We want to move 40 ft containers between a port and inland yards on branch lines that no locomotive train serves any more. I need a driverless, battery-electric rail car that carries one box and comes home empty by itself. The box is a 12,192 x 2,438 x 2,896 mm high-cube (ISO 668 1AAA) with ISO 1161 corners, 31,750 kg gross. One yard hand must be able to lock it by hand. Track is 1,435 mm gauge, with wheelsets to UIC 510-2, curves and reverse curves down to 60 m radius, 2.5 % grades and a 14 t axle limit. Keep the car under 14.5 m long and 3.2 m wide, and the underside of the box no more than 1,050 mm above the rail.

It should run at 40 km/h with 240 kW of drive, go 250 km on a charge on level track, and refill in 90 minutes from our 800 V, 250 A CCS posts, which stand on one side of the track. Cars will run nose to tail, touching, with nobody there to couple them, and may meet at up to 0.1 m/s. If all power fails, a loaded car must stop from 40 km/h within 65 m on the level. It lives outdoors, so the electrics need IP65. We have no pit, so batteries and wheelsets have to come out in an ordinary yard.

We'll build six a year. Aim for €400,000 a car in parts and labour, and €50,000 at most for patterns and dies over the whole programme. We are a steel fabrication and machining shop. Our saw takes 6 m lengths, and the lathe takes 300 mm diameter by 1,000 mm.

The designer's answer:

**A low box on light track**

The box puts 31,750 x 9.81 / 4 = 78 kN on each corner. I budget 13.5 t for the empty car, but adding up the pieces gives nearer 15.3 t, so I size for 47 t gross. Two axles would carry 23.5 t each. Four carry 11.8 t, so I need four axles in two bogies.

The container could itself be the beam between two independent trucks. That saves a frame, but every empty return would then be two vehicles. I choose a spanning frame with its pivots 9,560 mm apart.

A frame laid over the bogies is the obvious layout. The bogie frame tops are 830 mm above the flange tips. A 45 mm gap, a 200 mm beam and a 40 mm lock seat put the box at 1,115, or 1,085 above the rail: too high. So the two side beams run outside the wheels, directly under the container's corners, and drop past the bogies. The box then sits at 940 above the tips, 911 above the rail.

That settles the bearings too. The beams' inner faces are 1,049 from the centre line and the wheel rims' outer faces 820. A 200 mm bogie side outside the wheels would swing into the beams in a 60 m curve, so bearings and bogie sides go inboard.

The locks stand 1,212 mm beyond the pivots, so each beam carries 78 x 1.212 = 94 kN m, with its top in tension. Each is a 160 x 160 x 8 tube between a 160 x 20 bottom flange and a 350 x 20 top flange. At I = 9,350 cm4 that gives 78 MPa on top and 124 below. Between the bogies a lip and a keel double the stiffness, because the loaded middle bows upward toward the container: I estimate 47 mm, and have 52.5. The beams are welded with 20 mm of sag. The 6 m saw means three lengths for each tube and flange, with the flange splices 600 mm from the tube's.

**Standing on springs, empty and full**

A bearing carries about 12.6 kN on the bare car, and the payload adds 31,750 x 9.81 / 8 = 38.9 kN. One spring stiff enough for that, 2,500 N/mm at the axle, would unload completely in a 5 mm dip. I nest two. The soft inner one follows the wheel when the car is empty; the outer one, of 34 mm wire, takes the payload. They stand on a ledge of each swing arm, 140 mm beyond the axle, where they bear less. A rubber stop limits the rise, a bolted sleeve limits the droop, and a hydraulic damper works beside them.

The arms are flame-cut from 95 mm plate and bored. Forty-eight a year would suit a forging, but I keep the die money for wheels and hubs. Those are forged C45, with the hub's flange held to 299 mm for the lathe; the 770 mm wheels and 460 mm main gears must be turned outside. The wheel bolts to its hub with 16 M16, so a worn wheel comes off without a press. Back-to-back is 1,360 mm.

The frame turns in a steel bowl on the bogie, with an acetal liner on a shut-in rubber pad. The laden 180 kN over 39,800 mm2 is 4.5 MPa, and the rubber lets the bolster tilt. The swivel stops at 7°, good for 4.78 / sin 7° = 39 m radius.

**Pulling and stopping**

On the 2.5 % grade 47 t needs 11.5 kN, and rolling takes perhaps 1.5 more. Over two driven axles that is 13,000 x 0.3555 / 2 = 2.3 kN m each. One driven axle would need 13 / 116 = 0.11 of adhesion, which greasy rail may not give; four would double the gearboxes. I drive the inner axle of each bogie, since the bumper fills the room over the outer one.

| At each driven axle | Rated | Peak |
|---|---|---|
| Motor, N m | 365 | 910 |
| Axle, x 10.19 x 0.97, kN m | 3.6 | 9.0 |
| Reaction rod at 420 mm, kN | 8.6 | 21 |

The coupling is rated 1,400 N m and the rod's bushes 30 kN. Two helical stages, 23:61 and 19:73, run in a sand-cast ductile-iron case on the axle. Cast halves need only patterns, and each holds its three bearing seats in one piece. Gears and axles are 42CrMo4. The axle is 1,730 mm long, too long for the lathe, so it is milled to its steps and ground.

Each axle has one 520 mm disc with a hydraulic service caliper and a spring-applied parking caliper. With no power the springs give 5,000 N m an axle: 4 x 5,000 / 0.3555 = 56 kN, 1.2 m/s2, 52 m. That would lock an empty car's wheels, so a capsule under the swivel pad weighs the load, and valves cut the torque to 1,800 N m.

**Touching without couplers**

A bumper on the main frame would move 160 mm off the track centre in a 60 m curve. In a reverse curve two of them part by 320 mm, and a 310 mm pad misses. On the bogie the offset is about 15 mm each, so the bumper goes there. A soft spring gives about 500 N at 20 mm of its 100 mm stroke, and a load cell reads the push. After 70 mm a rubber buffer takes over; it closes at 60 kN, above the car's peak pull of 2 x 9,000 / 0.3555 = 51 kN.

**Energy, cables and weather**

One big battery amidships would send 700 V cables across both swivels. I give each bogie its own pack between the wheels: twelve bought modules of 59 V and 230 Ah, 708 V and 163 kWh. Only 24 V, data, the stop loop and an earth strap cross the swivel, in slack loops. The motor's phases also hang in loops, because the motor rises with its axle. The pack's lid screws enter blind threads, so no hole leads past the foam gasket. Both charge inlets face the same side of the car.

Motors, inverters, calipers, bearings, dampers, sensors and the computers are bought. The frames are laser-cut S355 plate and sawn section, welded.

**Putting it together**

Side beams are spliced on the bench, then the frames are welded and painted. Gearbox, discs and arms go on the axles; wheelsets rise into the bogies, and wheels and rods follow. The battery is lifted in from below and bolted to the bogie frame, then come electronics and end plates. The frame is set on both bowls and pinned. For service, four jacks under the side beams lift the car with its bogies, and a battery or wheelset is lowered out.

**Against the brief**

- Payload 31,750 kg: the side beams carry it at 124 MPa, or 174 at 1.4 g, of the 345 at which 20 mm S355 plate yields. Bolsters, bogie frames and weld fatigue must be worked out. The outer spring's fatigue margin is small: to be tested.
- Box fit: collars 56 mm wide in 63.5 mm apertures; ISO 668's worst box has to be worked out. Hand locking: met, as the four hand levers turn heads that stand 1.3 mm clear of the castings.
- Gauge and wheelset: met, 1,360 mm back-to-back, within 1,359 to 1,363.
- 40 km/h: met, as 2 kN of drag takes only 22 kW. 240 kW: two motors are rated 120 kW, but at 40 km/h they turn at about 3,040 rpm, where the rated 365 N m gives 116 kW each. The supplier must confirm 377 N m there.
- 2.5 % grade: met, 2.3 of 3.6 kN m.
- Axle load: 11.8 of 14 t on average at the heavier mass, with the load centred. The driven axles, and a box stowed off centre, add to that, the box by 1.66 t for each metre: a stowage limit must be set, and the car weighed.
- Length 12,960 mm of 14,500; width 2,876 of 3,200 over the stop buttons; box 911 of 1,050 above the rail: all met.
- 60 m curves: met by the swivel, at 4.6 of its 7°, and the bumpers' offset. Two flat pads then stand about 3° apart and touch at one edge, 155 mm off centre; a full 60 kN there presses each PTFE guide with 62 kN, or 21 MPa, which is too much: it needs crowned pads or harder guides, then a test.
- 250 km: 2 kN of drag, losses and auxiliaries come to about 0.73 kWh/km, or 183 of 326 kWh. To be tested.
- Recharge: 163 kWh / (708 V x 250 A) = 0.92 h at full current, with a post on each of the two inlets. One post alone takes twice that, and misses the 90 minutes. Can you keep two posts free for each car, with cables that reach inlets 6.5 m apart? Taper and cell heat: to be tested.
- Dead stop: 52 m plus brake delay, against 65. To be tested.
- Contact at 0.1 m/s: 47 t brings 235 J, and the buffer alone stores about 900. Met, but it is no buffer for shunting.
- IP65: to be tested.
- Service without a pit: the jacking pads allow it, if the jacks lift 0.73 m to clear a driven wheelset; they must still be chosen.
- Driverless running: sensors and computers are drawn; the software isn't, and has to be written and proven.
- Cost: not costed, nor are patterns and dies; both sums are due before release. Plate frames, flame-cut arms, sand castings and bought units serve it.

The skirts and the head plates that carry them end 130 mm above the rail, and about 82 with worn wheels and the arms on their buffers, where the usual clearance gauge asks for 80. That leaves out the buffers' squeeze, and must be worked out again. Skirts 75 mm longer would shield the batteries better, but would then hang about 7 mm up, and could catch on a crossing and derail the car.

One weak spot I can't accept: the battery trays hang 100 mm above the rail, and by then about 52, which misses that gauge by 28, and the skirts leave their lowest 30 mm open to whatever lies on the track. The lid's screws are only 3 mm under the bogie frame, so the trays can't simply be raised: a pack at least 28 mm flatter has to be worked out before release, and the model doesn't have it. Less spring travel alone won't do: the arms have only about 28 mm down to their buffers, and the payload takes about half of that. The gear cases and brakes, down to about 71 mm on worn wheels, are under 80 too, and must be checked with the trays against the line's own gauge.

Weak spots still open: on twisted track an empty car may lose about a third of a wheel's load, where I wanted a quarter; softer springing has to be worked out, and a track test must settle it. On a 1.4 g bump the loaded frame rises 66 of the 72.5 mm that it has with its sag, and so comes within about 7 mm of the container's floor. ISO 668 lets a laden floor hang 18.5 mm lower than drawn, so they can strike: the lock seats must be taller.

design.py (build123d, millimetres) builds the pieces and their assembly, and ends with product, the parts list, where each made piece names the folder of its shop programs. Its other words: bodies: what moves as one, the first standing still; joins: how the copies of a body hold; joints: a tree, each at 0 in the pose drawn; stops: copies that meet at the end of a range; loops: pins that close a linkage; couples: gears, screws, belts and cables; rolls: how it runs on the floor; springs: their two ends; cables: drawn only; order: each copy with the way it comes from, and how far; show: about six seconds of the product at work; along: threaded on before the wire is fixed; carries: the load of its use; yearly: how many are made in a year; spec: the ratings, loads, sizes and flows of such a product; drives: what moves each axis; tools: tool points with their payload; tolerances: datums, sizes and fits that matter, by piece. Part 1 of 6:

FILE: design.py
"""Autonomous battery-electric rail vehicle for one 40 ft container: two powered bogies under a spanning frame.

x runs across the track, y along it, z up from the flange tips. Within a bogie, v is y measured from its swivel,
positive toward the middle of the car.
"""
from collections import defaultdict
from math import acos, asin, atan, atan2, cos, degrees, dist, hypot, pi, radians, sin, tan

from build123d import *


# ---- Container, ISO 668 1AAA, with corner castings to ISO 1161
BOX_L, BOX_W, BOX_H, BOX_Z, PAYLOAD = 12192, 2438, 2896, 940, 31750
CASTING_L, CASTING_W, CASTING_H, CASTING_WALL = 178, 162, 118, 28.5
LOCK_X, LOCK_Y = 2259 / 2, 11985 / 2
RIB_PITCH, RIB_DEPTH, RIB_COUNT = 278, 36, 42
SILL_H, HEADER_H, POST_W, DOOR_BACK, BOX_BASE = 150, 150, 40, 45, 12.5
APERTURE, BOX_VENT, BOX_VENT_Z, PATCH_D, PATCH_AT = (124.5, 63.5), (28, 66, 190), 2630, 185, (-813, 2396)
DOOR_GROOVES, DOOR_HINGES = (898, 1448, 1998), (278, 1058, 1838, 2618)
ROD_X, HANDLE_Z = (-598, -172, 172, 598), 520
HINGE_POCKET, ROOF_GUARD, DATA_PLATE, APPROVAL_PLATE, DATA_PLATE_Z = (36, 110), (300, 270, 6), (200, 100), (200, 145), 350

# ---- Spanning frame
PIVOT_Y, SWIVEL = 4780, 7
BEAM_W, BEAM_H, BEAM_WALL, BEAM_Z, CENTRE_BEAM_L, CAP_T = 160, 200, 8, 700, 5800, 10
# A side beam is a square tube between a flat and a wide top flange, I = 9350 cm4; between the bogies a lip and a keel make it 18500.
# The full 78 kN on each corner gives 79 MPa of tension (52 at the splice) and 125 of compression, tilts the bolsters 0.014 rad,
# and raises the middle by 47 of the 52.5 under the container. The beams are welded with 20 of sag, which keeps them clear at 1.4 g
BEAM_FLANGE, CENTRE_FLANGE_L, BEAM_CORNER, TOP_FLANGE_W, TAPER_END = 20, 4600, 12, 350, 5800
KEEL, KEEL_L, KEEL_X, KEEL_TAPER = (100, 35), 5600, 1085, 60
ROOT_FACE, TUBE_ROOT_FACE, WELD_BEVEL = 4, 1.5, 30  # of the splices, to ISO 9692-1; they are tacked with a gap of 2, which the weld's shrinkage closes
BEAM_TUBE = (BEAM_W, BEAM_H - 2 * BEAM_FLANGE, BEAM_WALL, BEAM_CORNER)
BEAM_TOP, BEAM_IN, BEAM_OUT = BEAM_Z + BEAM_H, LOCK_X - BEAM_W / 2, LOCK_X + BEAM_W / 2
END_BEAM_L, END_FLANGE_L = (BOX_L / 2 - CAP_T - middle / 2 for middle in (CENTRE_BEAM_L, CENTRE_FLANGE_L))
PLATE = 12  # the usual plate of both frames
EDGE_BREAK = 0.5  # at 45 degrees, on the cut edges that a hand meets
CROSS_Y, CROSS_H, CROSS_W, CROSS_WALL = (-2800, -1400, 0, 1400, 2800), 160, 65, 8
BOLSTER_W, BOLSTER_Z, BOLSTER_END_T = 700, 775, 15
BOARD_X, BOARD_L, BOARD_T, BOARD_LOW, BOARD_EDGE, BOARD_KNEE, BOARD_RISE = 1394, 2200, 5, 465, 1222, 650, 80
DECK_Z = BEAM_TOP + PLATE
JACKING_PAD, BOLSTER_RIB_XS = (130, 200, 20), (80, 560)
CABLE_WAY, TRIM_T, HANGER_V, HANGER_WAY = (130, 60), 3, 700, (1260, 657)
BOARD_BRACKET_V, BOARD_BOLTS, BUTTON_V, BUTTON_Z = 950, ((-175, 880), (175, 880)), 440, 875
GUIDE_X, GUIDE_V, GUIDE_W, GUIDE_KNEE, GUIDE_SLOPE = 1228, 280, 700, 1100, 33
GUIDE_BOLTS = [(x, v) for x in (1275, 1345) for v in (-180, 180)]
GUIDE_Z = DECK_Z + BOARD_T + PLATE
DOME_X, DOME_V, DOME_D = 1320, 1195, 200
LOCK_D, LOCK_FLATS, LOCK_COLLAR, LEVER_Z, DETENT_R, LOCK_STOP_R = 40, 32, 32, 654.5, 115, 70
LOCK_HANDLE, LOCK_HANDLE_ANGLE = (220, 30), 40  # locked, it points to the outside of the car
LOCK_Z = BOX_Z + LOCK_COLLAR  # the head turns 3.5 over the casting's floor, which the laden beam's slope lifts by 2.2

# ---- Wheelset: 28 inch wheels for 1435 gauge; back-to-back 1360 and flanges 32.5 thick, to UIC 510-2
TREAD_R, FLANGE_R, RIM_W, WHEEL_BACK, AXLE_V = 355.5, 385, 140, 680, 1050
FLANGE_TIP, FLANGE_ROOT = 25.4, 35.4  # from the back of the rim, before rounding
AXLE_Z, WHEEL_SEAT, WHEEL_WEB, WHEEL_BORE, WHEEL_PCD, WHEEL_BOLTS = FLANGE_R, 169, 20, 220, 266, 16
RING_D, RING_T = 370, 20
AXLE_D, AXLE_HALF, HUB_X, CAP_PCD = 140, 865, 720, 84
HUB_BORE, COLLAR_BORE, AXLE_BODY, SEAT_RUNOUT = 138, 143, 149, 3  # each seat is larger than the one outside it
SEAT_CONE, SEAT_FILLET, AXLE_LEAD_IN = 15, 12, 5  # a cone with a rounded foot leads onto each seat
SHRINK, BEARING_FIT, JOURNAL_FIT = 0.09, 0.025, 0.055  # interference of the small shrunk seats, the gearbox bearings (m6) and the axle bearings (p6)
AXLE_SHRINK = 0.17  # of hubs and main gear: 1.2 per mille, to EN 13260
CUP_PLAY, END_PLAY = 0.04, 0.15  # of the large outer rings in their seats (G7), and of the input bearings under their covers
HUB_BARREL_D, HUB_FLANGE_D, HUB_FLANGE_T, FORGE_DRAFT = 200, 299, 34, 5
WHEEL_FACE = WHEEL_BACK + WHEEL_SEAT + WHEEL_WEB
DISC_D, DISC_T, DISC_X, DISC_PCD, COLLAR_PCD = 520, 45, 410, 220, 190
CALIPER_ANGLES, CALIPER_R, CALIPER_PITCH, DOWEL_PITCH, BRAKE_DOWEL = (10, -40), 290, 120, 66, (16, 40)
SENSOR_AT, SPEED_RING_X, SPEED_RING_T = (195, -50), 446, 6  # radius and angle
NECK_D, SLIP_RING_D, SLIP_RING_L, FELT_T = 164, 180, 46, 5
BRUSH_HOUSING, BRUSH_PCD, BRUSH_Z, BRUSH_FLAT, BRUSH_SINK = (196, 236, 35), 216, 15, 116, 6.5  # bore, outside and length

# ---- Suspension
SIDE_X, SIDE_W, ARM_V, ARM_T, ARM_R, ARM_EYE, BUSH_D = 560, 200, 630, 95, 150, 58, 80
JOURNAL_OD, RETAINER_BORE, RETAINER_PCD, INNER_RETAINER_T = 210, 190, 256, 20
ARM_L, ARM_IN, ARM_OUT, SIDE_GAP = AXLE_V - ARM_V, SIDE_X - ARM_T / 2, SIDE_X + ARM_T / 2, SIDE_W - 2 * PLATE
SIDE_IN, SIDE_OUT = SIDE_X - SIDE_W / 2, SIDE_X + SIDE_W / 2
DAMPER_EYE, DAMPER_L, DAMPER_LEAN, SLEEVE_D, SLEEVE_WALL = (215, -40), 430, 17, 25, 4
BUMP_V, BUMP_D, BUMP_H, DROOP, LIFT_STOP_RUN, LIFT_SLEEVE = 885, 80, 20, 2.3, 175, (38, 10)
BUSH_CORE, CORE_STEP, SIDE_PLAY, THRUST_COLLAR_D, PIVOT_RIB_Z = 36, 5, 1.5, 110, 455
# Two rates: the soft inner spring carries most of the bare car and follows the wheel into a dip; the stiff outer one takes the payload.
OUTER_SPRING, INNER_SPRING = (170, 34, 4.25), (98, 17, 8.75)  # outside, wire, coils
OUTER_SAG, INNER_SAG, OUTER_STEP, INNER_STEP = 4.5, 42, 10, 24  # as drawn, and the steps of the seat
NEST_OUT, LEDGE_OUT, LEDGE_R = 140, 210, 10  # the springs stand on a ledge beyond the axle, where they bear less and the swing shears them less
NEST_V = AXLE_V + NEST_OUT

# ---- Bogie frame and its ends
FRAME_LOW, FRAME_MID, FRAME_TOP, FRAME_KNEES, FRAME_BEND = 575, 730, 830, (480, 850), 40
FLANGE_T, BOGIE_BOLSTER_W, TRANSOM_T, TRANSOM_H, SHELF_Z, SHELF_T = 15, 400, 20, 170, 690, 8
BOTTOM_T, BOLSTER_FLARE = 20, 150
HEAD_V, HEAD_T, END_T, END_TOP, END_HALF, SEAM_Z = 1427, 15, 8, 822, 665, 330
END_FACE = HEAD_V + HEAD_T + END_T
SKIRT_HALF, SKIRT_LOW, SKIRT_WING = 820, 160, 232  # 130 over the rail, 82 on worn wheels with the arms on their buffers
LAMP_D, LAMP_PCD, LAMPS, LAMP_LEAD = 184, 168, ((-667, 725), (667, 725), (0, 385)), 33
END_SCREWS = [(x, z) for x in (-520, -300, 300, 520) for z in (365, 665)]
SKIRT_SCREWS = [(x, z) for x in (-580, 580) for z in (190, 280)]
BOWL_D, BOWL_PCD, BOWL_FLANGE, BOWL_FLOOR, BOWL_BOSS, ROCKER_T, LINER_T = 220, 272, 15, 8, 36, 12, 5
CENTRE_PIN_D, PIN_PLAY, BEARER_PITCH, CAPSULE_AT, PROBE_D = 45, 3, 130, (0, -37), 10.5
SWIVEL_Z = FRAME_MID + BOWL_FLOOR + ROCKER_T + LINER_T
MARKER_V, EARTH_AT, BOND_V, HORN_AT, HORN_BOLTS = 1310, (545, 216), 1370, (130, 480), (140, 50)

# ---- Bumper
BUMPER_Z, BUMPER_FACE, BUMPER_STROKE, PAD_W, PAD_T = 655, 1700, 100, 310, 20
PAD_SCREWS = [(x, z) for x in (-110, 110) for z in (-22, 22)]
PLUNGER_W, PLUNGER_H, HOUSING_W, HOUSING_H, TUBE_WALL, HOUSING_BACK = 300, 150, 400, 200, 8, 1130
PLUNGER_V = BUMPER_FACE - 2 * PAD_T
GUIDE_STATIONS, SIDE_BY_SIDE, SOFT_STROKE, CELL_H, REACTION_T, BUFFER_L = (1410, 1260), 95, 70, 40, 15, 100
PLUNGER_SKIM, GUIDE_PLAY = 1.5, 1.2
PLUNGER_FACES = (PLUNGER_W - 2 * PLUNGER_SKIM, PLUNGER_H - 2 * PLUNGER_SKIM)
REACTION_V = HOUSING_BACK + CELL_H + REACTION_T
# The sensing spring (10.3 N/mm, shot-peened) runs on the greased stop rod: 290 N at rest, the running push of 500 N at 20, 1320 N and 635 MPa at full stroke.
SENSING_SPRING, SENSING_PRELOAD, SPRING_POST_L, STRIKER_T = (38, 6, 39), 28, 85, 12

# ---- Axle drive: (module, pinion teeth, wheel teeth) of each helical stage
FAST, SLOW, HELIX, BACKLASH, GEAR_X, GEAR_LEAN = (4, 23, 61), (6, 19, 73), 12, 0.25, -150, 10
RATIO, GEAR_EFFICIENCY, MOTOR_TORQUES = FAST[2] / FAST[1] * SLOW[2] / SLOW[1], 0.97, (365, 910)  # rated and peak N m
FAST_CENTRES, SLOW_CENTRES = (m * (a + b) / 2 / cos(radians(HELIX)) for m, a, b in (FAST, SLOW))
LAY_AT = (-SLOW_CENTRES * sin(radians(GEAR_LEAN)), SLOW_CENTRES * cos(radians(GEAR_LEAN)))
MOTOR_AT = (LAY_AT[0] - FAST_CENTRES, LAY_AT[1])
SLOW_WHEEL, SLOW_PINION, FAST_WHEEL, FAST_PINION = (-75, 5), (-78, 8), (25, 70), (22, 73)  # faces, from the case joint
GEAR_BORE, LAY_BORE, COUPLING_BORE = 151, 70, 45
GEAR_SEAT, LAY_SEAT, COUPLING_SEAT = GEAR_BORE + AXLE_SHRINK, LAY_BORE + SHRINK, COUPLING_BORE + SHRINK
LAY_BEARING, OUTPUT_BEARING, INPUT_BEARING = (60, 110, 29.75), (150, 210, 38), (50, 90, 20)  # bore, outside, width
CASE_ROOM, CASE_WALL, CASE_FLANGE, CASE_FACE, BEARING_Z, OUTPUT_Z, CASE_DRAFT = 80, 12, 20, 125, 85, 81, 2
SHAFTS = ((0, 0), LAY_AT, MOTOR_AT)  # axle, lay shaft, input shaft
CASE_RADII, BOSS_RADII, CASE_BORES = (236, 138, 83), (135, 79, 92), (OUTPUT_BEARING[1] + CUP_PLAY, LAY_BEARING[1], INPUT_BEARING[1])
COVER_BOLTS = ((240, 6, 12), (134, 4, 10), (144, 6, 12))  # circle, count, thread
OIL_PORTS = ((0, -195), (-150, -110), (125, 140), (110, -160))  # drain, sight glass, filler, suction
JET_RUN, NOZZLE_H, OIL_PUMP, OIL_PUMP_AT, OIL_PUMP_BOLTS = 50, 14, (70, 110, 90), (-70, 470), (100, 0)
BELL_L, MOTOR_D, MOTOR_L, BELL_PCD, MOTOR_SPIGOT = 100, 360, 360, 270, 200
MOTOR_SHAFT, COUPLING_HUB_L, COUPLING_HUB_R, COUPLING_TEETH = 38, 32, 38, (34, 39.5, 45)  # count, root and tip radius
MOTOR_FLANGE, MOTOR_FLANGE_T, MOTOR_PITCH = (334, 334, 22), 20, 290
ROD_L, ROD_T, ROD_EYE, ROD_BUSH_D, ROD_CORE, ROD_SLEEVE_L = 200, 70, 57, 90, 60, 80  # the rubber bears 2 MPa at rated torque, 5 at peak

# ---- Battery and equipment
PACK_W, PACK_L, PACK_LOW, PACK_TOP, TRAY_T, PACK_WALL_T = 1800, 1120, 130, 544, 6, 6
RIM_T, RIM_FACE, LID_T, SPINE_TOP, HANGER_X, HANGER_BOLT_Z, SHIM_T = 16, 40, 3, 270, 330, (620, 712), 2
FOAM_T, FOAM_FITTED, GASKET_T, GASKET_FITTED, GASKET_W = 4, 2.8, 2, 1.6, 6  # the battery's foam is squeezed 30 %, the controller's rubber 20 %
HANGER_T, RAIL_T, COLD_PLATE_T, GAP_PAD_T = 16, 15, 12, 4  # the modules stand on the rails and squeeze the gap pad by 1
TRANSOM_V = PACK_L / 2 - SHIM_T
MODULE_PITCH, MODULE_V, MODULE_H, MODULE_BOLT, TERMINAL = 280, 260, 300, 230, 70
MODULE_XS = [MODULE_PITCH * (k - 2.5) for k in range(6)]
MODULE_Z = PACK_LOW + TRAY_T + RAIL_T
JUNCTION, JUNCTION_PANEL, JUNCTION_AT, JUNCTION_BOLTS = (330, 84, 300), (262, 50), (110, 497), (300, 56)
BMS, BMS_AT, BMS_BOLTS, SEAL_BOSS = (200, 70, 140), (-520, 497), (160, 0), 14
BURST_D, BURST_AT, BURST_BOLTS = 90, (-170, 280), (0, 140)
DISCONNECT_AT, VENT_AT = (470, 250), (-460, 240)
# Units on the shelves: centre x, centre v, then the pitch of their screws in x and v, and the thread
MOUNTS = {
    "Controller box": (-260, -960, 330, 180, 8), "Converter": (-300, -680, 250, 120, 8),
    "Auxiliary battery": (10, -680, 280, 120, 8), "Brake manifold": (260, -990, 230, 80, 8),
    "Distributor": (20, -950, 0, 230, 8), "Inverter": (250, 1280, 320, 200, 8), "Coolant pump": (-160, 1330, 0, 110, 8), "Coolant tank": (-330, 1330, 0, 150, 8),
    "Network switch": (410, -770, 0, 230, 8), "Charge controller": (-75, 1330, 0, 150, 8), "Battery chiller": (0, -770, 510, 200, 8),
    "Stereo camera": (0, -1395, 215, 0, 6), "Radar": (265, -1410, 275, 0, 6), "Radio box": (-345, -1380, 200, 0, 6),
}
SOCKET_H, SOCKETS = 12, {  # on top of each unit
    "Distributor": [(x, v, 50) for v in range(-75, 76, 30) for x in (-45, -15, 15, 45)], "Converter": [(-98, 0, 80), (98, -25, 80), (98, 25, 80)],
    "Auxiliary battery": [(x, v, 150) for v in (-40, 40) for x in (-90, 90)], "Coolant pump": [(0, -14, 130), (0, 14, 130)],
    "Inverter": [(-30, -80, 110), (120, -80, 110), (120, 0, 110), (-115, 0, 110), (-80, -80, 110), (120, 40, 110)],
    "Network switch": [(0, v, 45) for v in range(-78, 79, 26)], "Charge controller": [(-15, v, 40) for v in (-35, 0)],
}
# The motor's phases: angled plugs on the inverter, a cleat on a post, a slack loop, and glands on the motor's terminal box
PHASE_D, FLEX_BEND, LOOP_LEGS = 15, 8, (12, 22, 32)  # the bends' radius in diameters, and the straight run at the ends of each loop
SUPPLY_PLUGS, PHASE_PLUGS, PLUG_Z, PLUG_OUT, PLUG_ARM, PLUG_LEAN = (-110, -70), (35, 75, 115), 70, 30, 32, 45
CLEAT, CLEAT_X, CLEAT_PITCH, CLEAT_SCREWS, CLEAT_GRIP, SHELF_EDGE = (25, 100, 12), 160, 22, 82, 0.5, 1150
TERMINAL_BOX, TERMINAL_BOX_Z, MOTOR_GLAND, MOTOR_GLAND_R, MOTOR_GLANDS, RESOLVER_WAY = (120, 55, 170), 200, (26, 45), 200, (15, -15, -45), 45
RADIATOR_AT, RADIATOR_BOLTS, CHILLER, CHILLER_FOOT, CHILLER_WAYS = (225, 500), (420, 280), (480, 280, 270), 9, ((-425, -785), (-395, -815))
CHARGE_WAY, CHARGE_WAY_D, CHARGE_EARTH, INLET_BOLTS = (-30, 755), 76, (20, 1300), (90, 90)
DUCT, DUCT_SPAN, DUCT_AT, DUCT_BOLTS = (120, 120, 4), (420, 1150), (540, 520), (150, 170)
DUCT_V = END_FACE + END_T + DUCT[0] / 2
CONTROLLER, CONTROLLER_WALL, CONTROLLER_FLOOR, GLAND_XS, GLAND_Z = (300, 220, 80), 18, 12, (-100, -60, -20, 20, 60, 100), 48
PCB, PCB_AT, PCB_HOLES, STANDOFF_H, COMPUTER_AT, COMPUTER_HOLES = (140, 100, 1.6), (-50, 20), (130, 90), 10, (80, -5), (0, 140)
MANIFOLD, VALVE_XS, ACCUMULATOR_X, PRESSURE_Z, OUTLET_Z, RETURN_Z = (260, 120, 100), (-100, -58, -16, 26), 80, 70, 44, 19
BRAKE_VALVES = [(brake, axle) for brake in ("service", "parking") for axle in ("driven", "idle")]  # in the order of the cavities and of the board's outputs

PITCH = {3: 0.5, 4: 0.7, 5: 0.8, 6: 1, 8: 1.25, 10: 1.5, 12: 1.75, 16: 2, 20: 2.5, 24: 3}
CLEAR = {3: 3.4, 4: 4.5, 5: 5.5, 6: 6.6, 8: 9, 10: 11, 12: 13.5, 16: 17.5, 20: 22, 24: 25}
HEXAGON = {6: (10, 4, 5.2), 8: (13, 5.3, 6.8), 10: (16, 6.4, 8.4), 12: (18, 7.5, 10.8), 16: (24, 10, 14.8), 20: (30, 12.5, 18), 24: (36, 15, 21.5)}  # flats, head, nut
FINE = 1.5  # pitch of the M20 ports
SINK_D = 27  # countersink for ISO 10642 M12


# ======== Sketch helpers

ON, UNDER = (Align.CENTER, Align.CENTER, Align.MIN), (Align.CENTER, Align.CENTER, Align.MAX)
CUT = Mode.SUBTRACT
WAYS = {"+z": ((1, 0, 0), (0, 0, 1)), "-z": ((1, 0, 0), (0, 0, -1)), "+x": ((0, 1, 0), (1, 0, 0)),
        "-x": ((0, -1, 0), (-1, 0, 0)), "+y": ((-1, 0, 0), (0, 1, 0)), "-y": ((1, 0, 0), (0, -1, 0))}


def at(x=0, y=0, z=0, up="+z", turn=0):
    """A place whose own z points along `up`; laid on its side, its own y points upward."""
    return Location(Plane((x, y, z), *WAYS[up])) * Rot(0, 0, turn)


def polar(r, angle, about=(0, 0)):
    return about[0] + r * cos(radians(angle)), about[1] + r * sin(radians(angle))


def ring(pcd, count, first=0, about=(0, 0)):
    return [polar(pcd / 2, first + 360 * k / count, about) for k in range(count)]


def grid(dx, dy, about=(0, 0)):
    """Four points on a rectangle; two if a pitch is 0."""
    return sorted({(about[0] + s * dx / 2, about[1] + t * dy / 2) for s in (-1, 1) for t in (-1, 1)})


def border(w, h, across, along):
    """Points round a rectangle, so many on each side."""
    xs, ys = ([size * (k / (n - 1) - 0.5) for k in range(n)] for size, n in ((w, across), (h, along)))
    return [(x, y) for x in xs for y in ys if x in (xs[0], xs[-1]) or y in (ys[0], ys[-1])]


def mount(unit):
    x, v, dx, dv, _ = MOUNTS[unit]
    return grid(dx, dv, (x, v))


def outline(points):
    """A face through corners (x, y); (x, y, r) is rounded, and (x, y, -c) chamfered."""
    corners = []
    for k, (x, y, *size) in enumerate(points):
        p = Vector(x, y)
        a, b = ((Vector(*points[i][:2]) - p).normalized() for i in (k - 1, (k + 1) % len(points)))
        half = acos(max(-1, min(1, a.dot(b)))) / 2
        if not size or not size[0]:
            corners.append([p])
        elif size[0] < 0:
            corners.append([p - a * size[0], p - b * size[0]])
        else:
            run = size[0] / tan(half)
            corners.append([p + a * run, p + (a + b).normalized() * size[0] * (1 / sin(half) - 1), p + b * run])
    edges = []
    for here, there in zip(corners, corners[1:] + corners[:1]):
        if len(here) > 1:
            edges.append(Edge.make_three_point_arc(*here) if len(here) == 3 else Edge.make_line(*here))
        if (here[-1] - there[0]).length > 1e-6:
            edges.append(Edge.make_line(here[-1], there[0]))
    face = Face(Wire(edges))
    return face if face.normal_at().Z > 0 else -face


def both_sides(half):
    """The corners of a shape that is symmetric about x = 0, from those of its right half."""
    return [*half, *((-x, *rest) for x, *rest in reversed(half))]


def section(points):
    """The half section (r, z) of a round piece."""
    return Plane.XZ * outline(points)


def folded(points, t, r):
    """The section of sheet that lies to the left of a line and is bent to the inside radius r."""
    ways = [(Vector(*b) - Vector(*a)).normalized() for a, b in zip(points, points[1:])]
    near, far = [], []
    for p, a, b in zip(points, ways[:1] + ways, ways + ways[-1:]):
        q = Vector(*p) + Vector(-a.Y - b.Y, a.X + b.X) * (t / (1 + a.dot(b)))
        radii = (0, 0) if a is b else (r + t, r) if a.cross(b).Z > 0 else (r, r + t)
        near.append((*p, radii[0]))
        far.append((q.X, q.Y, radii[1]))
    return outline(near + far[::-1])


def belt(circles):
    """The face inside a band that is drawn round circles ((x, y), r), listed anticlockwise."""
    pairs = list(zip(circles, circles[1:] + circles[:1]))
    normals = [degrees(atan2(q[1] - p[1], q[0] - p[0]) - acos((r - s) / dist(p, q))) for (p, r), (q, s) in pairs]
    edges = []
    for k, ((p, r), (q, s)) in enumerate(pairs):
        come, go = normals[k - 1], normals[k]
        edges.append(Edge.make_three_point_arc(polar(r, come, p), polar(r, come + (go - come) % 360 / 2, p), polar(r, go, p)))
        edges.append(Edge.make_line(polar(r, go, p), polar(s, go, q)))
    return Face(Wire(edges))


def holes(d, points=((0, 0),)):
    """Round holes in the open sketch."""
    with Locations(*points):
        Circle(d / 2, mode=CUT)


def drill(d, depth, places):
    """Holes in the open part, each from its place down along that place's z."""
    with Locations(*places):
        Cylinder(d / 2, depth, align=UNDER, mode=CUT)


def tap(d, depth, places, pitch=None):
    """Blind tapped holes; the core runs three pitches deeper than the thread."""
    pitch = pitch or PITCH[d]
    drill(d, depth, places)
    drill(d - pitch, depth + 3 * pitch, places)


def sink(places):
    with Locations(*places):
        Cone(0, SINK_D / 2, SINK_D / 2, align=UNDER, mode=CUT)


def on(z, points):
    return [(x, y, z) for x, y in points]


def inside_corners(part):
    """The edges at which two faces meet in a hollow."""
    def hollow(edge):
        p = edge.position_at(0.5)
        a, *b = (face.normal_at(p) for face in part.faces() if edge in face.edges())
        return b and a.get_angle(b[0]) > 15 and part.is_inside(p + (a - b[0]) * 0.1)
    return [edge for edge in part.edges() if hollow(edge)]


def outer_faces(part, axis=Axis.Z):
    """The first and the last flat face along an axis."""
    faces = part.faces().filter_by(axis).sort_by(axis)
    return faces[0], faces[-1]


def rims(face):
    """A face's outline, and its openings that a finger passes."""
    return [face.outer_wire(), *(wire for wire in face.inner_wires() if wire.length > pi * SINK_D + 1)]


def dressed(blank, axis=Axis.Z, openings=False):
    """A cut plate with the edges of its outline broken on both sides, and those of its openings if they stay open."""
    with BuildPart() as plate:
        add(blank)
        wires = [wire for face in outer_faces(plate.part, axis) for wire in (rims(face) if openings else [face.outer_wire()])]
        chamfer([edge for wire in wires for edge in wire.edges()], EDGE_BREAK)
    return plate.part


def box_tube(w, h, wall, corner=None):
    """A hollow section to EN 10219 or, with a tighter corner, EN 10210."""
    corner = corner or 2 * wall
    with BuildSketch() as tube:
        RectangleRounded(w, h, corner)
        RectangleRounded(w - 2 * wall, h - 2 * wall, corner - wall, mode=CUT)
    return tube.sketch


def pitch_radius(module, teeth):
    return module * teeth / 2 / cos(radians(HELIX))


def helical_teeth(module, teeth, faces, hand):
    """A solid helical gear between two heights; at the lower one a tooth gap lies on +x."""
    r, slant = pitch_radius(module, teeth), atan(tan(radians(20)) / cos(radians(HELIX)))
    base, tip, root = r * cos(slant), r + module, r - 1.25 * module
    involute = lambda radius: tan(acos(base / radius)) - acos(base / radius)
    half = lambda radius: degrees(pi / 2 / teeth - BACKLASH / 2 / r + involute(r) - involute(max(radius, base)))
    foot, fillet_r = max(root, base), 0.47 * module * (base > root)
    toe = half(root) + degrees(fillet_r / root)
    radii = [foot + (tip - foot) * (k / 6) ** 1.5 for k in range(7)]
    edges = []
    for k in range(teeth):
        middle = 360 * (k + 0.5) / teeth
        for s in (-1, 1) if fillet_r else ():
            side_at = lambda q, more: polar(q, middle + s * (half(root) + degrees(more / q)))
            waist = side_at(root + fillet_r, 0.1 * (foot - root - fillet_r))
            edges += [Edge.make_line(side_at(foot, 0), waist),
                      Edge.make_three_point_arc(waist, side_at(root + 0.3 * fillet_r, 0.3 * fillet_r), side_at(root, fillet_r))]
        edges += [Edge.make_spline([Vector(*polar(q, middle - half(q))) for q in radii]),
                  Edge.make_three_point_arc(polar(tip, middle - half(tip)), polar(tip, middle), polar(tip, middle + half(tip))),
                  Edge.make_spline([Vector(*polar(q, middle + half(q))) for q in reversed(radii)]),
                  Edge.make_line(polar(root, middle + toe), polar(root, middle + 360 / teeth - toe))]
    width = faces[1] - faces[0]
    return Pos(0, 0, faces[0]) * Solid.extrude_linear_with_rotation(Face(Wire(edges)), (0, 0, 0), (0, 0, width), hand * twist(r, width))


def twist(r, width):
    return degrees(width * tan(radians(HELIX)) / r)


# ======== Container (the load)

def make_container():
    w, l, cw, cl, ch = BOX_W / 2, BOX_L / 2, CASTING_W, CASTING_L, CASTING_H
    rib = lambda c, face, way: [(face - way * RIB_DEPTH, c - 35), (face, c - 103), (face, c + 103), (face - way * RIB_DEPTH, c + 35)]
    troughs = [RIB_PITCH * (k - (RIB_COUNT - 1) / 2) + 30 for k in range(RIB_COUNT)]
    with BuildSketch() as aperture:
        Circle(APERTURE[0] / 2)
        Rectangle(APERTURE[1], 2 * APERTURE[0], mode=Mode.INTERSECT)
    with BuildPart() as box:
        with Locations((0, 0, BOX_BASE)):
            Box(BOX_W - 12, BOX_L - 12, BOX_H - BOX_BASE - 10, align=ON)
        with BuildSketch(Plane.XY.offset(165)):  # corrugated side walls
            for s in (-1, 1):
                add([outline(rib(y, s * (w - 6), s)) for y in troughs])
        extrude(amount=BOX_H - 235, mode=CUT)
        with Locations(*[(s * (w - 6 - RIB_DEPTH + BOX_VENT[0] / 2), y, BOX_VENT_Z) for s in (-1, 1) for y in (troughs[0], troughs[-1])]):  # ventilator covers
            Box(*BOX_VENT, align=ON)
        with Locations(*[(s * (w - 6), 60 - l, BOX_H / 2) for s in (-1, 1)]):  # seam of each door post
            Box(12, 12, BOX_H - 2 * ch, mode=CUT)
        with Locations(*[(s * (w - POST_W / 2), -l, z) for s in (-1, 1) for z in DOOR_HINGES]):  # a pocket in the post at each hinge
            Box(POST_W, 2 * HINGE_POCKET[0], HINGE_POCKET[1], mode=CUT)
        with Locations((0, 0, BOX_H - 10)):  # guard plates on the roof, beside the castings
            with GridLocations(BOX_W - 2 * cw - ROOF_GUARD[0], BOX_L - ROOF_GUARD[1], 2, 2):
                Box(*ROOF_GUARD, align=ON)
        with BuildSketch(Plane.XY.offset(165)):  # corrugated blind end
            add([outline([(b, a) for a, b in rib(RIB_PITCH * (k - 3.5), l - 6, 1)]) for k in range(8)])
        extrude(amount=BOX_H - 285, mode=CUT)
        with Locations((0, 0, BOX_H - 10)):  # pressed roof ribs
            with GridLocations(0, RIB_PITCH, 1, RIB_COUNT):
                Box(BOX_W - 300, 120, 15, align=UNDER, mode=CUT)
        with Locations(*[(s * (w - 6), 0, 92) for s in (-1, 1)]):  # channel of each bottom rail
            Box(50, BOX_L - 460, 120, mode=CUT)
        with Locations((0, -l, SILL_H)):  # door opening and the hold
            Box(BOX_W - 2 * POST_W, 2 * (DOOR_BACK + 50), BOX_H - SILL_H - HEADER_H, align=ON, mode=CUT)
            Box(BOX_W - 2 * POST_W - 16, 2 * BOX_L - 100, BOX_H - SILL_H - HEADER_H, align=ON, mode=CUT)
        with Locations((0, -l, BOX_H - 90)):  # channel of the header
            Box(BOX_W - 2 * cw - 20, 2 * DOOR_BACK, 90, mode=CUT)
        with Locations((0, -l, 0)):  # the sill lies flush with the doors
            Box(BOX_W - 2 * cw - 20, 2 * DOOR_BACK, SILL_H, align=ON, mode=CUT)
        with Locations(*[(x, -l, BOX_H / 2) for x in ROD_X]):  # ways for the locking rods
            Box(40, 2 * DOOR_BACK, BOX_H - 200, mode=CUT)
        for z, out in ((0, -1), (BOX_H - ch, 1)):
            corners = [(sx, sy) for sx in (-1, 1) for sy in (-1, 1)]
            with Locations(*[(sx * (w - cw / 2), sy * (l - cl / 2), z) for sx, sy in corners]):
                Box(cw, cl, ch, align=ON)
            with Locations(*[(sx * LOCK_X, sy * LOCK_Y, z + CASTING_WALL) for sx, sy in corners]):
                Box(124, 140, ch - 2 * CASTING_WALL + 10, align=ON, mode=CUT)
            with BuildSketch(Plane.XY.offset(z + ch / 2)):
                with Locations(*[(sx * LOCK_X, sy * LOCK_Y) for sx, sy in corners]):
                    add(aperture.sketch)
            extrude(amount=out * ch / 2, mode=CUT)
            with BuildSketch(*[at(sx * LOCK_X, sy * l, z + 62, "+y" if sy > 0 else "-y") for sx, sy in corners],
                             *[at(sx * w, sy * LOCK_Y, z + 62, "+x" if sx > 0 else "-x") for sx, sy in corners]):
                SlotOverall(72, 51, rotation=90)
            extrude(amount=-40, mode=CUT)
    return box.part


DOOR_W, DOOR_H, DOOR_GAP = BOX_W / 2 - POST_W, BOX_H - SILL_H - HEADER_H, 30
DOOR_MID = SILL_H + DOOR_H / 2


def make_container_door():
    """Lies flat with its hinges toward +x and its face on z = 0."""
    with BuildPart() as door:
        with Locations(((DOOR_W - DOOR_GAP / 2) / 2, 0)):
            Box(DOOR_W - 1.5 * DOOR_GAP, DOOR_H - 2 * DOOR_GAP, 50, align=UNDER)
        with Locations((590, 0)):  # the panel lies a little inside its frame
            Box(950, DOOR_H - 350, 4, align=UNDER, mode=CUT)
        with BuildSketch(Plane.YZ.offset(115)):
            add([outline([(y - 80, 0), (y - 80, -4), (y - 45, -40), (y + 45, -40), (y + 80, -4), (y + 80, 0)]) for y in (z - DOOR_MID for z in DOOR_GROOVES)])
        extrude(amount=950, mode=CUT)
        with BuildSketch():  # hinge blades
            add([outline([(DOOR_W - 115, y - 20), (DOOR_W - 40, y - 40), (DOOR_W, y - 40), (DOOR_W, y + 40), (DOOR_W - 40, y + 40), (DOOR_W - 115, y + 20)])
                 for y in (z - DOOR_MID for z in DOOR_HINGES)])
        extrude(amount=22)
        with Locations(*[at(DOOR_W - 18, z - DOOR_MID, 24, "+y") for z in DOOR_HINGES]):
            Cylinder(17, 96)
    return door.part


def make_door_seal():
    with BuildPart() as seal:
        with BuildSketch():
            Rectangle(2 * DOOR_W, DOOR_H)
            with GridLocations(DOOR_W - DOOR_GAP / 2, 0, 2, 1):
                Rectangle(DOOR_W - 1.5 * DOOR_GAP, DOOR_H - 2 * DOOR_GAP, mode=CUT)
        extrude(amount=-40)
    return seal.part


def door_rod(hand):
    """A galvanised locking rod with cams and brackets; its handle points to `hand` in x, or hangs down at 0."""
    y = HANDLE_Z - DOOR_MID
    with BuildPart() as rod:
        with Locations(at(0, 0, 24, "+y")):
            Cylinder(17, DOOR_H + 130)
        with Locations(*[at(0, s * (DOOR_H / 2 + 62), 24, "+y") for s in (-1, 1)]):
            Cylinder(23, 36)
            Box(76, 24, 22)
        with Locations(*[(0, s * (DOOR_H / 2 - 105), 0) for s in (-1, 1)]):
            Box(86, 110, 8, align=ON)
            Box(48, 110, 46, align=ON)
        with Locations((0, 1320 - DOOR_MID, -4)):
            Box(86, 44, 10, align=ON)
            Box(48, 44, 50, align=ON)
        with Locations((35 * (hand or 1), y, 8)):
            Box(80, 56, 30, align=ON)
        with Locations((200 * hand, y, 18) if hand else (55, y - 160, 18)):
            Box(*((300, 24) if hand else (24, 300)), 10, align=ON)
    return rod.part


def make_door_rod_left():
    return door_rod(-1)


def make_door_rod_right():
    return door_rod(1)


def make_door_rod_open():
    return door_rod(0)


def make_handle_catch():
    with BuildPart() as catch:
        with BuildSketch():
            SlotOverall(120, 44, rotation=90)
        extrude(amount=22)
    return catch.part


def make_door_patch():
    with BuildPart() as patch:
        Cylinder(PATCH_D / 2, 4, align=ON)
    return patch.part


def make_data_plate(w, h):
    with BuildPart() as plate:
        Box(w, h, 2, align=(Align.CENTER, Align.MIN, Align.MIN))
    return plate.part


# ======== Spanning frame

def bevel(root_y, z, way, up, turn=0):
    """Cuts a weld bevel on the open part's end at z. The piece runs on toward `way` in z; the bevel starts at root_y and opens toward `up` in y."""
    run = BEAM_FLANGE * tan(radians(WELD_BEVEL))
    wedge = outline([(root_y, z), (root_y + up * BEAM_FLANGE, z + way * run), (root_y + up * BEAM_FLANGE, z)])
    extrude(Rot(0, 0, turn) * (Plane.YZ * wedge), TOP_FLANGE_W, both=True, mode=CUT)


TUBE_ROOT = BEAM_W / 2 - BEAM_WALL + TUBE_ROOT_FACE
END_SPLICE, BEAM_SPLICES, FLANGE_SPLICES = [(0, 1)], [(0, 1), (CENTRE_BEAM_L, -1)], [(0, 1), (CENTRE_FLANGE_L, -1)]  # z and way of the bevelled ends


def beam_tube(length, splices):
    # A single V all round, welded through before the flanges go on.
    with BuildPart() as beam:
        extrude(box_tube(*BEAM_TUBE), length)
        for z, way in splices:
            for turn in range(0, 360, 90):
                bevel(TUBE_ROOT, z, way, 1, turn)
    return beam.part


def beam_flat(width, length, splices):
    # A double V, welded on the bench from both faces with the root gouged out, ground flush and tested by ultrasound: detail category 112 of EN 1993-1-9.
    with BuildPart() as flange:
        Box(width, BEAM_FLANGE, length, align=ON)
        for z, way in splices:
            for up in (-1, 1):
                bevel(up * ROOT_FACE / 2, z, way, up)
    return flange.part


def make_centre_beam():
    return beam_tube(CENTRE_BEAM_L, BEAM_SPLICES)


LOCK_HOLE, FLANGE_HOLE = LOCK_Y - CENTRE_BEAM_L / 2, LOCK_Y - CENTRE_FLANGE_L / 2


def make_end_beam():
    # The side beam is butt-welded from three lengths, as the saw takes 6 m
    with BuildPart() as beam:
        add(beam_tube(END_BEAM_L, END_SPLICE))
        drill(LOCK_D + 4, BEAM_H, [at(0, BEAM_H / 2, LOCK_HOLE, "+y")])
    return beam.part


def make_centre_flange():
    # The flanges' splices lie 600 from the tube's.
    return beam_flat(BEAM_W, CENTRE_FLANGE_L, FLANGE_SPLICES)


def make_end_flange():
    with BuildPart() as flange:
        add(beam_flat(BEAM_W, END_FLANGE_L, END_SPLICE))
        drill(LOCK_D + 4, BEAM_FLANGE, [at(0, BEAM_FLANGE / 2, FLANGE_HOLE, "+y")])
    return flange.part


def make_centre_top_flange():
    return beam_flat(TOP_FLANGE_W, CENTRE_FLANGE_L, FLANGE_SPLICES)


def end_top_flange_blank():
    """Its outer edge lies on the y axis. It is wide from the splice to beyond the bolster, and narrows toward the lock."""
    wide, narrow = PIVOT_Y + BOLSTER_W / 2 - CENTRE_FLANGE_L / 2, TAPER_END - CENTRE_FLANGE_L / 2
    with BuildPart() as blank:
        with BuildSketch():
            add(outline([(0, 0), (0, END_FLANGE_L), (-BEAM_W, END_FLANGE_L), (-BEAM_W, narrow, 300), (-TOP_FLANGE_W, wide), (-TOP_FLANGE_W, 0)]))
            holes(LOCK_D + 4, [(-BEAM_W / 2, FLANGE_HOLE)])
        extrude(amount=BEAM_FLANGE)
    return blank.part


def make_end_top_flange():
    rise = (BEAM_FLANGE - ROOT_FACE) / 2
    with BuildPart() as flange:
        add(dressed(end_top_flange_blank()))
        with BuildSketch(Plane.YZ):  # the splice's double V
            add([outline([(0, z), (rise * tan(radians(WELD_BEVEL)), z), (0, z + way * rise)]) for z, way in ((0, 1), (BEAM_FLANGE, -1))])
        extrude(amount=-TOP_FLANGE_W, mode=CUT)
    return flange.part


def beam_keel_blank():
    w, h = KEEL
    run = h * tan(radians(KEEL_TAPER))
    with BuildPart() as keel:
        extrude(Plane.YZ * outline([(h / 2, 0), (h / 2, KEEL_L), (-h / 2, KEEL_L - run), (-h / 2, run)]), w / 2, both=True)
    return keel.part


def make_beam_keel():
    with BuildPart() as keel:
        add(beam_keel_blank())
        chamfer(keel.edges().filter_by(Axis.X, reverse=True).filter_by(Axis.Z, reverse=True), EDGE_BREAK)
    return keel.part


def beam_lip_blank():
    with BuildPart() as lip:
        Box(BEAM_W + 80, CENTRE_BEAM_L, PLATE, align=ON)
    return lip.part


def make_beam_lip():
    return dressed(beam_lip_blank())


def make_beam_cap():
    with BuildPart() as cap:
        with BuildSketch():
            RectangleRounded(BEAM_W, BEAM_H, 5)
        extrude(amount=CAP_T)
    return cap.part


TRUNK_X, TRUNK_HOLE = BEAM_IN - 60, 24  # the trunk cable's way through the cross members


def make_cross_member():
    w, h, t = CROSS_H / 2, CROSS_W, CROSS_WALL
    with BuildPart() as member:
        extrude(outline(both_sides([(w, 0), (w, h), (w - t, h), (w - t, t)])), BEAM_IN, both=True)
        drill(TRUNK_HOLE, t, [at(0, 0, s * TRUNK_X, "-y") for s in (-1, 1)])
        drill(8, t, [at(0, 0, z, "-y") for z in FRAME_BOX_SCREWS])
    return member.part


FRAME_BOX_X, FRAME_BOX_V, FRAME_BOX_Z, FRAME_BOX_PITCH = 800, PIVOT_Y - CROSS_Y[-1], BEAM_Z + BEAM_H / 2, 180
BOND_X = FRAME_BOX_X - FRAME_BOX_PITCH / 2
FRAME_BOX_SCREWS = [s * FRAME_BOX_X + t * FRAME_BOX_PITCH / 2 for s in (-1, 1) for t in (-1, 1)]


def bolster_top_blank():
    with BuildPart() as top:
        with BuildSketch():
            Rectangle(2 * (BOARD_X - 10), BOLSTER_W)
            holes(110)
            holes(CLEAR[16], [(s * x, v) for s in (-1, 1) for x, v in GUIDE_BOLTS])
        extrude(amount=PLATE)
    return top.part


def make_bolster_top():
    return dressed(bolster_top_blank(), openings=True)


def make_jacking_pad():
    # Four jacks lift the car with its bogies, so that a battery or a wheelset can be lowered out.
    with BuildPart() as pad:
        Box(*JACKING_PAD, align=ON)
    return pad.part


def box_rib(w, h):
    """A plate across a box, with its corners cut back to clear the welds."""
    with BuildPart() as plate:
        extrude(outline(both_sides([(w / 2, 0, -15), (w / 2, h, -15)])), PLATE)
    return plate.part


def make_bolster_rib():
    return box_rib(BOLSTER_W - 2 * PLATE, BEAM_TOP - BOLSTER_Z - PLATE)


def make_cable_hanger():
    x, z = HANGER_WAY
    with BuildPart() as hanger:
        with BuildSketch():
            add(outline([(x - 80, z - 45, 30), (x + 80, z - 45, 30), (x + 80, BEAM_Z, 30), (BEAM_OUT, BEAM_Z + 90), (BEAM_OUT, BEAM_Z), (x - 80, BEAM_Z)]))
            with Locations(HANGER_WAY):
                SlotOverall(*CABLE_WAY, mode=CUT)
        extrude(amount=PLATE)
    return hanger.part

def make_bolster_bottom():
    with BuildPart() as bottom:
        with BuildSketch():
            Rectangle(2 * BEAM_IN, BOLSTER_W - 2 * PLATE)
            holes(120)
            holes(20, grid(1900, 0))  # drains
        extrude(amount=PLATE)
    return bottom.part


def bolster_web_blank():
    stop = (SIDE_OUT + BOLSTER_W / 2 * sin(radians(SWIVEL))) / cos(radians(SWIVEL))  # the step is the yaw stop
    edge, under = BEAM_OUT - TOP_FLANGE_W - 1, BEAM_TOP - BEAM_FLANGE
    with BuildPart() as web:
        extrude(outline(both_sides([(stop, BOLSTER_Z, 20), (stop, BEAM_Z - 10), (stop + 120, BEAM_Z - 10), (BEAM_IN, BEAM_Z + 20), (BEAM_IN, under), (edge, under), (edge, BEAM_TOP)])), PLATE)
    return web.part


def make_bolster_web():
    return dressed(bolster_web_blank())


def make_outrigger_rib():
    reach = BOARD_X - BOLSTER_END_T - BEAM_OUT
    with BuildPart() as rib:
        Box(reach, BEAM_H - 20, PLATE, align=(Align.MIN, Align.MAX, Align.MIN))
    return rib.part


def bolster_end_blank():
    with BuildPart() as end:
        with BuildSketch():
            with Locations((0, BEAM_TOP)):
                Rectangle(BOLSTER_W, BEAM_H - 20, align=(Align.CENTER, Align.MAX))
            holes(12, BOARD_BOLTS)
        extrude(amount=BOLSTER_END_T)
    return end.part


def make_bolster_end():
    return dressed(bolster_end_blank())


def make_centre_plate():
    # It is welded round its spigot, from above.
    low, bore = SWIVEL_Z - BOLSTER_Z, CENTRE_PIN_D / 2 + PIN_PLAY
    with BuildPart() as plate:
        revolve(section([(bore, low, -1), (BOWL_D / 2, low, -1), (BOWL_D / 2, 0), (59.7, 0), (59.7, PLATE, -4), (bore, PLATE, -1)]))
    return plate.part


BRACKET_BOLT_X = 1300


def make_board_bracket():
    with BuildPart() as bracket:
        extrude(Plane.YZ * folded([(-60, 90), (-60, 0), (60, 0), (60, 90)], 6, 8), BOARD_X - 12 - BEAM_OUT)
        drill(CLEAR[12], 6, [(BRACKET_BOLT_X - BEAM_OUT, 0, 6)])
    return bracket.part


def number_board_blank():
    """Its face lies on z = 0, with y as height; the deck flange is folded toward +z."""
    top, half = DECK_Z + BOARD_T, BOARD_L / 2
    deep = BOARD_X + BOARD_T
    with BuildPart() as board:
        extrude(Plane.YZ * folded([(BOARD_LOW, 0), (top, 0), (top, deep - BOARD_EDGE)], BOARD_T, 8), half, both=True)
        with BuildSketch():
            for s in (-1, 1):
                add(outline([(s * BOARD_KNEE, BOARD_LOW), (s * half, BOARD_LOW), (s * half, BOARD_LOW + BOARD_RISE)]))
        extrude(amount=BOARD_T, mode=CUT)
        drill(CLEAR[12], BOARD_T, on(BOARD_T, BOARD_BOLTS))
        drill(22.3, BOARD_T, on(BOARD_T, grid(2 * BUTTON_V, 0, (0, BUTTON_Z))))
        drill(CLEAR[16] + 1, BOARD_T, [at(v, top, deep - x, "+y") for x, v in GUIDE_BOLTS])
        drill(CLEAR[12] + 2, BOARD_T, [at(s * BOARD_BRACKET_V, top, deep - BRACKET_BOLT_X, "+y") for s in (-1, 1)])
    return board.part


def make_number_board():
    with BuildPart() as board:
        add(number_board_blank())
        lower = [face for face in board.faces().filter_by(GeomType.PLANE) if face.normal_at().Y < -0.5 and face.center().Y < BEAM_Z]
        cut_faces = [*outer_faces(board.part, Axis.X), outer_faces(board.part)[1], *lower]
        edges = [edge for face in cut_faces for edge in face.edges()]
        chamfer([edge for edge in edges if edges.count(edge) == 1], EDGE_BREAK)
    return board.part


def ramp_z(x):
    """The height of the guide ramp's underside."""
    return GUIDE_KNEE + (x - GUIDE_X) * tan(radians(GUIDE_SLOPE)) - PLATE / cos(radians(GUIDE_SLOPE))


POST_X = BOARD_X - 6 - PLATE


def guide_base_blank():
    with BuildPart() as base:
        with BuildSketch():
            add(outline([(x, v, 8) for x, v in ((GUIDE_X, -340), (BOARD_X, -340), (BOARD_X, 340), (GUIDE_X, 340))]))
            holes(CLEAR[16], GUIDE_BOLTS)
        extrude(amount=PLATE)
    return base.part


def make_guide_base():
    return dressed(guide_base_blank())


def make_guide_gusset():
    x = GUIDE_X + PLATE
    with BuildPart() as gusset:
        extrude(outline([(x, GUIDE_Z), (POST_X, GUIDE_Z), (POST_X, ramp_z(POST_X)), (x, ramp_z(x), 20)]), PLATE)
    return gusset.part


def make_guide_post():
    with BuildPart() as post:
        Box(90, ramp_z(POST_X) - GUIDE_Z, PLATE, align=(Align.CENTER, Align.MIN, Align.MIN))
    return post.part


GUIDE_UPRIGHT, GUIDE_RAMP_L = 100, 205


def guide_ramp_blank():
    """Its upright face lies on z = 0, with the knee at the origin."""
    with BuildPart() as ramp:
        extrude(Plane.YZ * folded([(-GUIDE_UPRIGHT, 0), (0, 0), polar(GUIDE_RAMP_L, 90 - GUIDE_SLOPE)], PLATE, 20), GUIDE_W / 2, both=True)
    return ramp.part


def make_guide_ramp():
    with BuildPart() as ramp:
        add(guide_ramp_blank())
        by_height = ramp.faces().sort_by(Axis.Y)
        edges = [edge for face in (*outer_faces(ramp.part, Axis.X), by_height[0], by_height[-1]) for edge in face.edges()]
        chamfer([edge for edge in edges if edges.count(edge) == 1], EDGE_BREAK)
    return ramp.part


DOME_AT = (DOME_X - LOCK_X, LOCK_Y - PIVOT_Y - DOME_V)
BEACON_SCREWS = ring(150, 3, 0, DOME_AT)
BEACON_ENTRY = 60  # its cables come in at this angle, round the outside of the lock's handle
STOP_PIN, STOP_PLAY = (16, 45), 0.5
LOCK_OVERRUN = round(degrees(STOP_PLAY / LOCK_STOP_R) - 0.05, 2)  # the detent finds its hole before the lever meets its stop


def make_stop_pin():
    with BuildPart() as pin:
        Cylinder(STOP_PIN[0] / 2, STOP_PIN[1], align=ON)
    return pin.part


def corner_bracket_blank():
    """About the lock's axis: +x outward, +y toward the middle of the car."""
    (x, y), r = DOME_AT, 90
    with BuildPart() as bracket:
        with BuildSketch():
            add(outline([(-DETENT_R - 25, -40, 20), (-BEAM_W / 2, y - r), (x + r, y - r, r), (x + r, y + r, r), (-BEAM_W / 2, y + r), (-DETENT_R - 25, 40, 20)]))
            holes(LOCK_D + 1)
            holes(20, [(-DETENT_R, 0)])
            holes(STOP_PIN[0] + 0.4, [(-LOCK_STOP_R, 0)])
            holes(CLEAR[24], [DOME_AT])
            holes(6, BEACON_SCREWS)
        extrude(amount=PLATE)
    return bracket.part


def make_corner_bracket():
    return dressed(corner_bracket_blank())


def antenna_bracket_blank():
    with BuildPart() as bracket:
        with BuildSketch():
            add(outline([(-50, -70), (260, -70, 50), (260, 70, 50), (-50, 70)]))
            holes(CLEAR[24], [(DOME_AT[0], 0)])
        extrude(amount=PLATE)
    return bracket.part


def make_antenna_bracket():
    return dressed(antenna_bracket_blank())


SEAT_H, SEAT_SIZE, SEAT_COLLAR = BOX_Z - BEAM_TOP, (140, 176), (104, 56)


def make_lock_seat():
    # The collar enters the 124.5 x 63.5 aperture of an ISO 1161 corner casting, with room for the pitch and skew that ISO 668 allows.
    # The four seats are welded last, in one template, within 1.5 of their places.
    with BuildPart() as seat:
        Box(*SEAT_SIZE, SEAT_H, align=UNDER)
        with BuildSketch():
            SlotOverall(*SEAT_COLLAR, rotation=90)
        extrude(amount=LOCK_COLLAR)
        drill(LOCK_D + 1, SEAT_H + LOCK_COLLAR, [(0, 0, LOCK_COLLAR)])
    return seat.part


LOCK_SHANK, LOCK_HEAD, LOCK_RELIEF = LOCK_Z - LEVER_Z, (104, 56, 36), (19.6, 7.5)
LOCK_PIN = [(0, -LOCK_SHANK - 36), (12, -LOCK_SHANK - 36, -2), (12, -LOCK_SHANK + 1), (LOCK_D / 2, -LOCK_SHANK + 1, -1), (LOCK_D / 2, 0),
            (LOCK_HEAD[0] / 2, 0, -1), (LOCK_HEAD[0] / 2, 12), (22, LOCK_HEAD[2]), (0, LOCK_HEAD[2])]


def make_lock_pin():
    with BuildPart() as pin:
        revolve(section(LOCK_PIN))
        with Locations((0, 0, LOCK_PIN[2][1])):  # thread relief to DIN 76 B
            Cylinder(13, LOCK_RELIEF[1], align=UNDER, mode=CUT)
            Cylinder(LOCK_RELIEF[0] / 2, LOCK_RELIEF[1], align=UNDER)
        with Locations(*[(0, s * (LOCK_HEAD[1] / 2 + 20), 0) for s in (-1, 1)]):
            Box(LOCK_HEAD[0], 40, LOCK_HEAD[2], align=ON, mode=CUT)
        with Locations(*[(0, s * (LOCK_FLATS / 2 + 5), -LOCK_SHANK) for s in (-1, 1)]):
            Box(LOCK_D, 10, PLATE, align=ON, mode=CUT)
    return pin.part


def make_lock_spacer():
    with BuildPart() as spacer:
        h = BEAM_Z - 2 * PLATE - LEVER_Z - 0.5
        revolve(section([(20.2, 0, -0.5), (32, 0, -0.5), (32, h, -0.5), (20.2, h, -0.5)]))
    return spacer.part


def lock_lever_blank():
    # The handle swings under the side beam, and stays outside the wheel at full swivel, locked or open.
    length, width = LOCK_HANDLE
    handle = [(*polar(s * width / 2, LOCK_HANDLE_ANGLE + 90, polar(run, LOCK_HANDLE_ANGLE)), 14) for run, s in ((35, -1), (length, -1), (length, 1), (45, 1))]
    with BuildPart() as lever:
        with BuildSketch():
            add(outline([(handle[0][0], -35, 30), *handle, (handle[-1][0], 138, 15), (-75, 122, 40), (-135, 60, 40), (-135, -35, 20)]))
            SlotArc(Edge.make_circle(LOCK_STOP_R, start_angle=90, end_angle=180), STOP_PIN[0] + 2 * STOP_PLAY, mode=CUT)
            holes(12.5, [(-DETENT_R, 0), (0, DETENT_R)])
        extrude(amount=PLATE)
        with BuildSketch():
            Circle(LOCK_D / 2 + 0.15)
            Rectangle(LOCK_D + 1, LOCK_FLATS + 0.3, mode=Mode.INTERSECT)
        extrude(amount=PLATE, mode=CUT)
    return lever.part


def make_lock_lever():
    return dressed(lock_lever_blank())


# ======== Bogie frame

FLANGE_LINE = [(-HEAD_V, FRAME_TOP - PLATE), (-FRAME_KNEES[1], FRAME_TOP - PLATE), (-FRAME_KNEES[0], FRAME_MID - PLATE),
               (FRAME_KNEES[0], FRAME_MID - PLATE), (FRAME_KNEES[1], FRAME_TOP - PLATE), (HEAD_V, FRAME_TOP - PLATE)]
ARM_TAPER = degrees(asin((ARM_R - ARM_EYE) / ARM_L))
LIFT_STOP = polar(hypot(LIFT_STOP_RUN, ARM_EYE + LIFT_SLEEVE[0] / 2), -ARM_TAPER - DROOP - degrees(atan2(ARM_EYE + LIFT_SLEEVE[0] / 2, LIFT_STOP_RUN)), (ARM_V, AXLE_Z))
DAMPER_FOOT = (AXLE_V + DAMPER_EYE[0], AXLE_Z + DAMPER_EYE[1])
DAMPER_TOP = polar(DAMPER_L, 90 - DAMPER_LEAN, DAMPER_FOOT)
BUMP_RUN, BUMP_RISE = BUMP_V + BUMP_D / 2 - ARM_V, FRAME_LOW - BUMP_H - AXLE_Z
BUMP = degrees(atan2(BUMP_RISE, BUMP_RUN) - asin(ARM_R / hypot(BUMP_RUN, BUMP_RISE)))  # the arm's swing up to its buffer
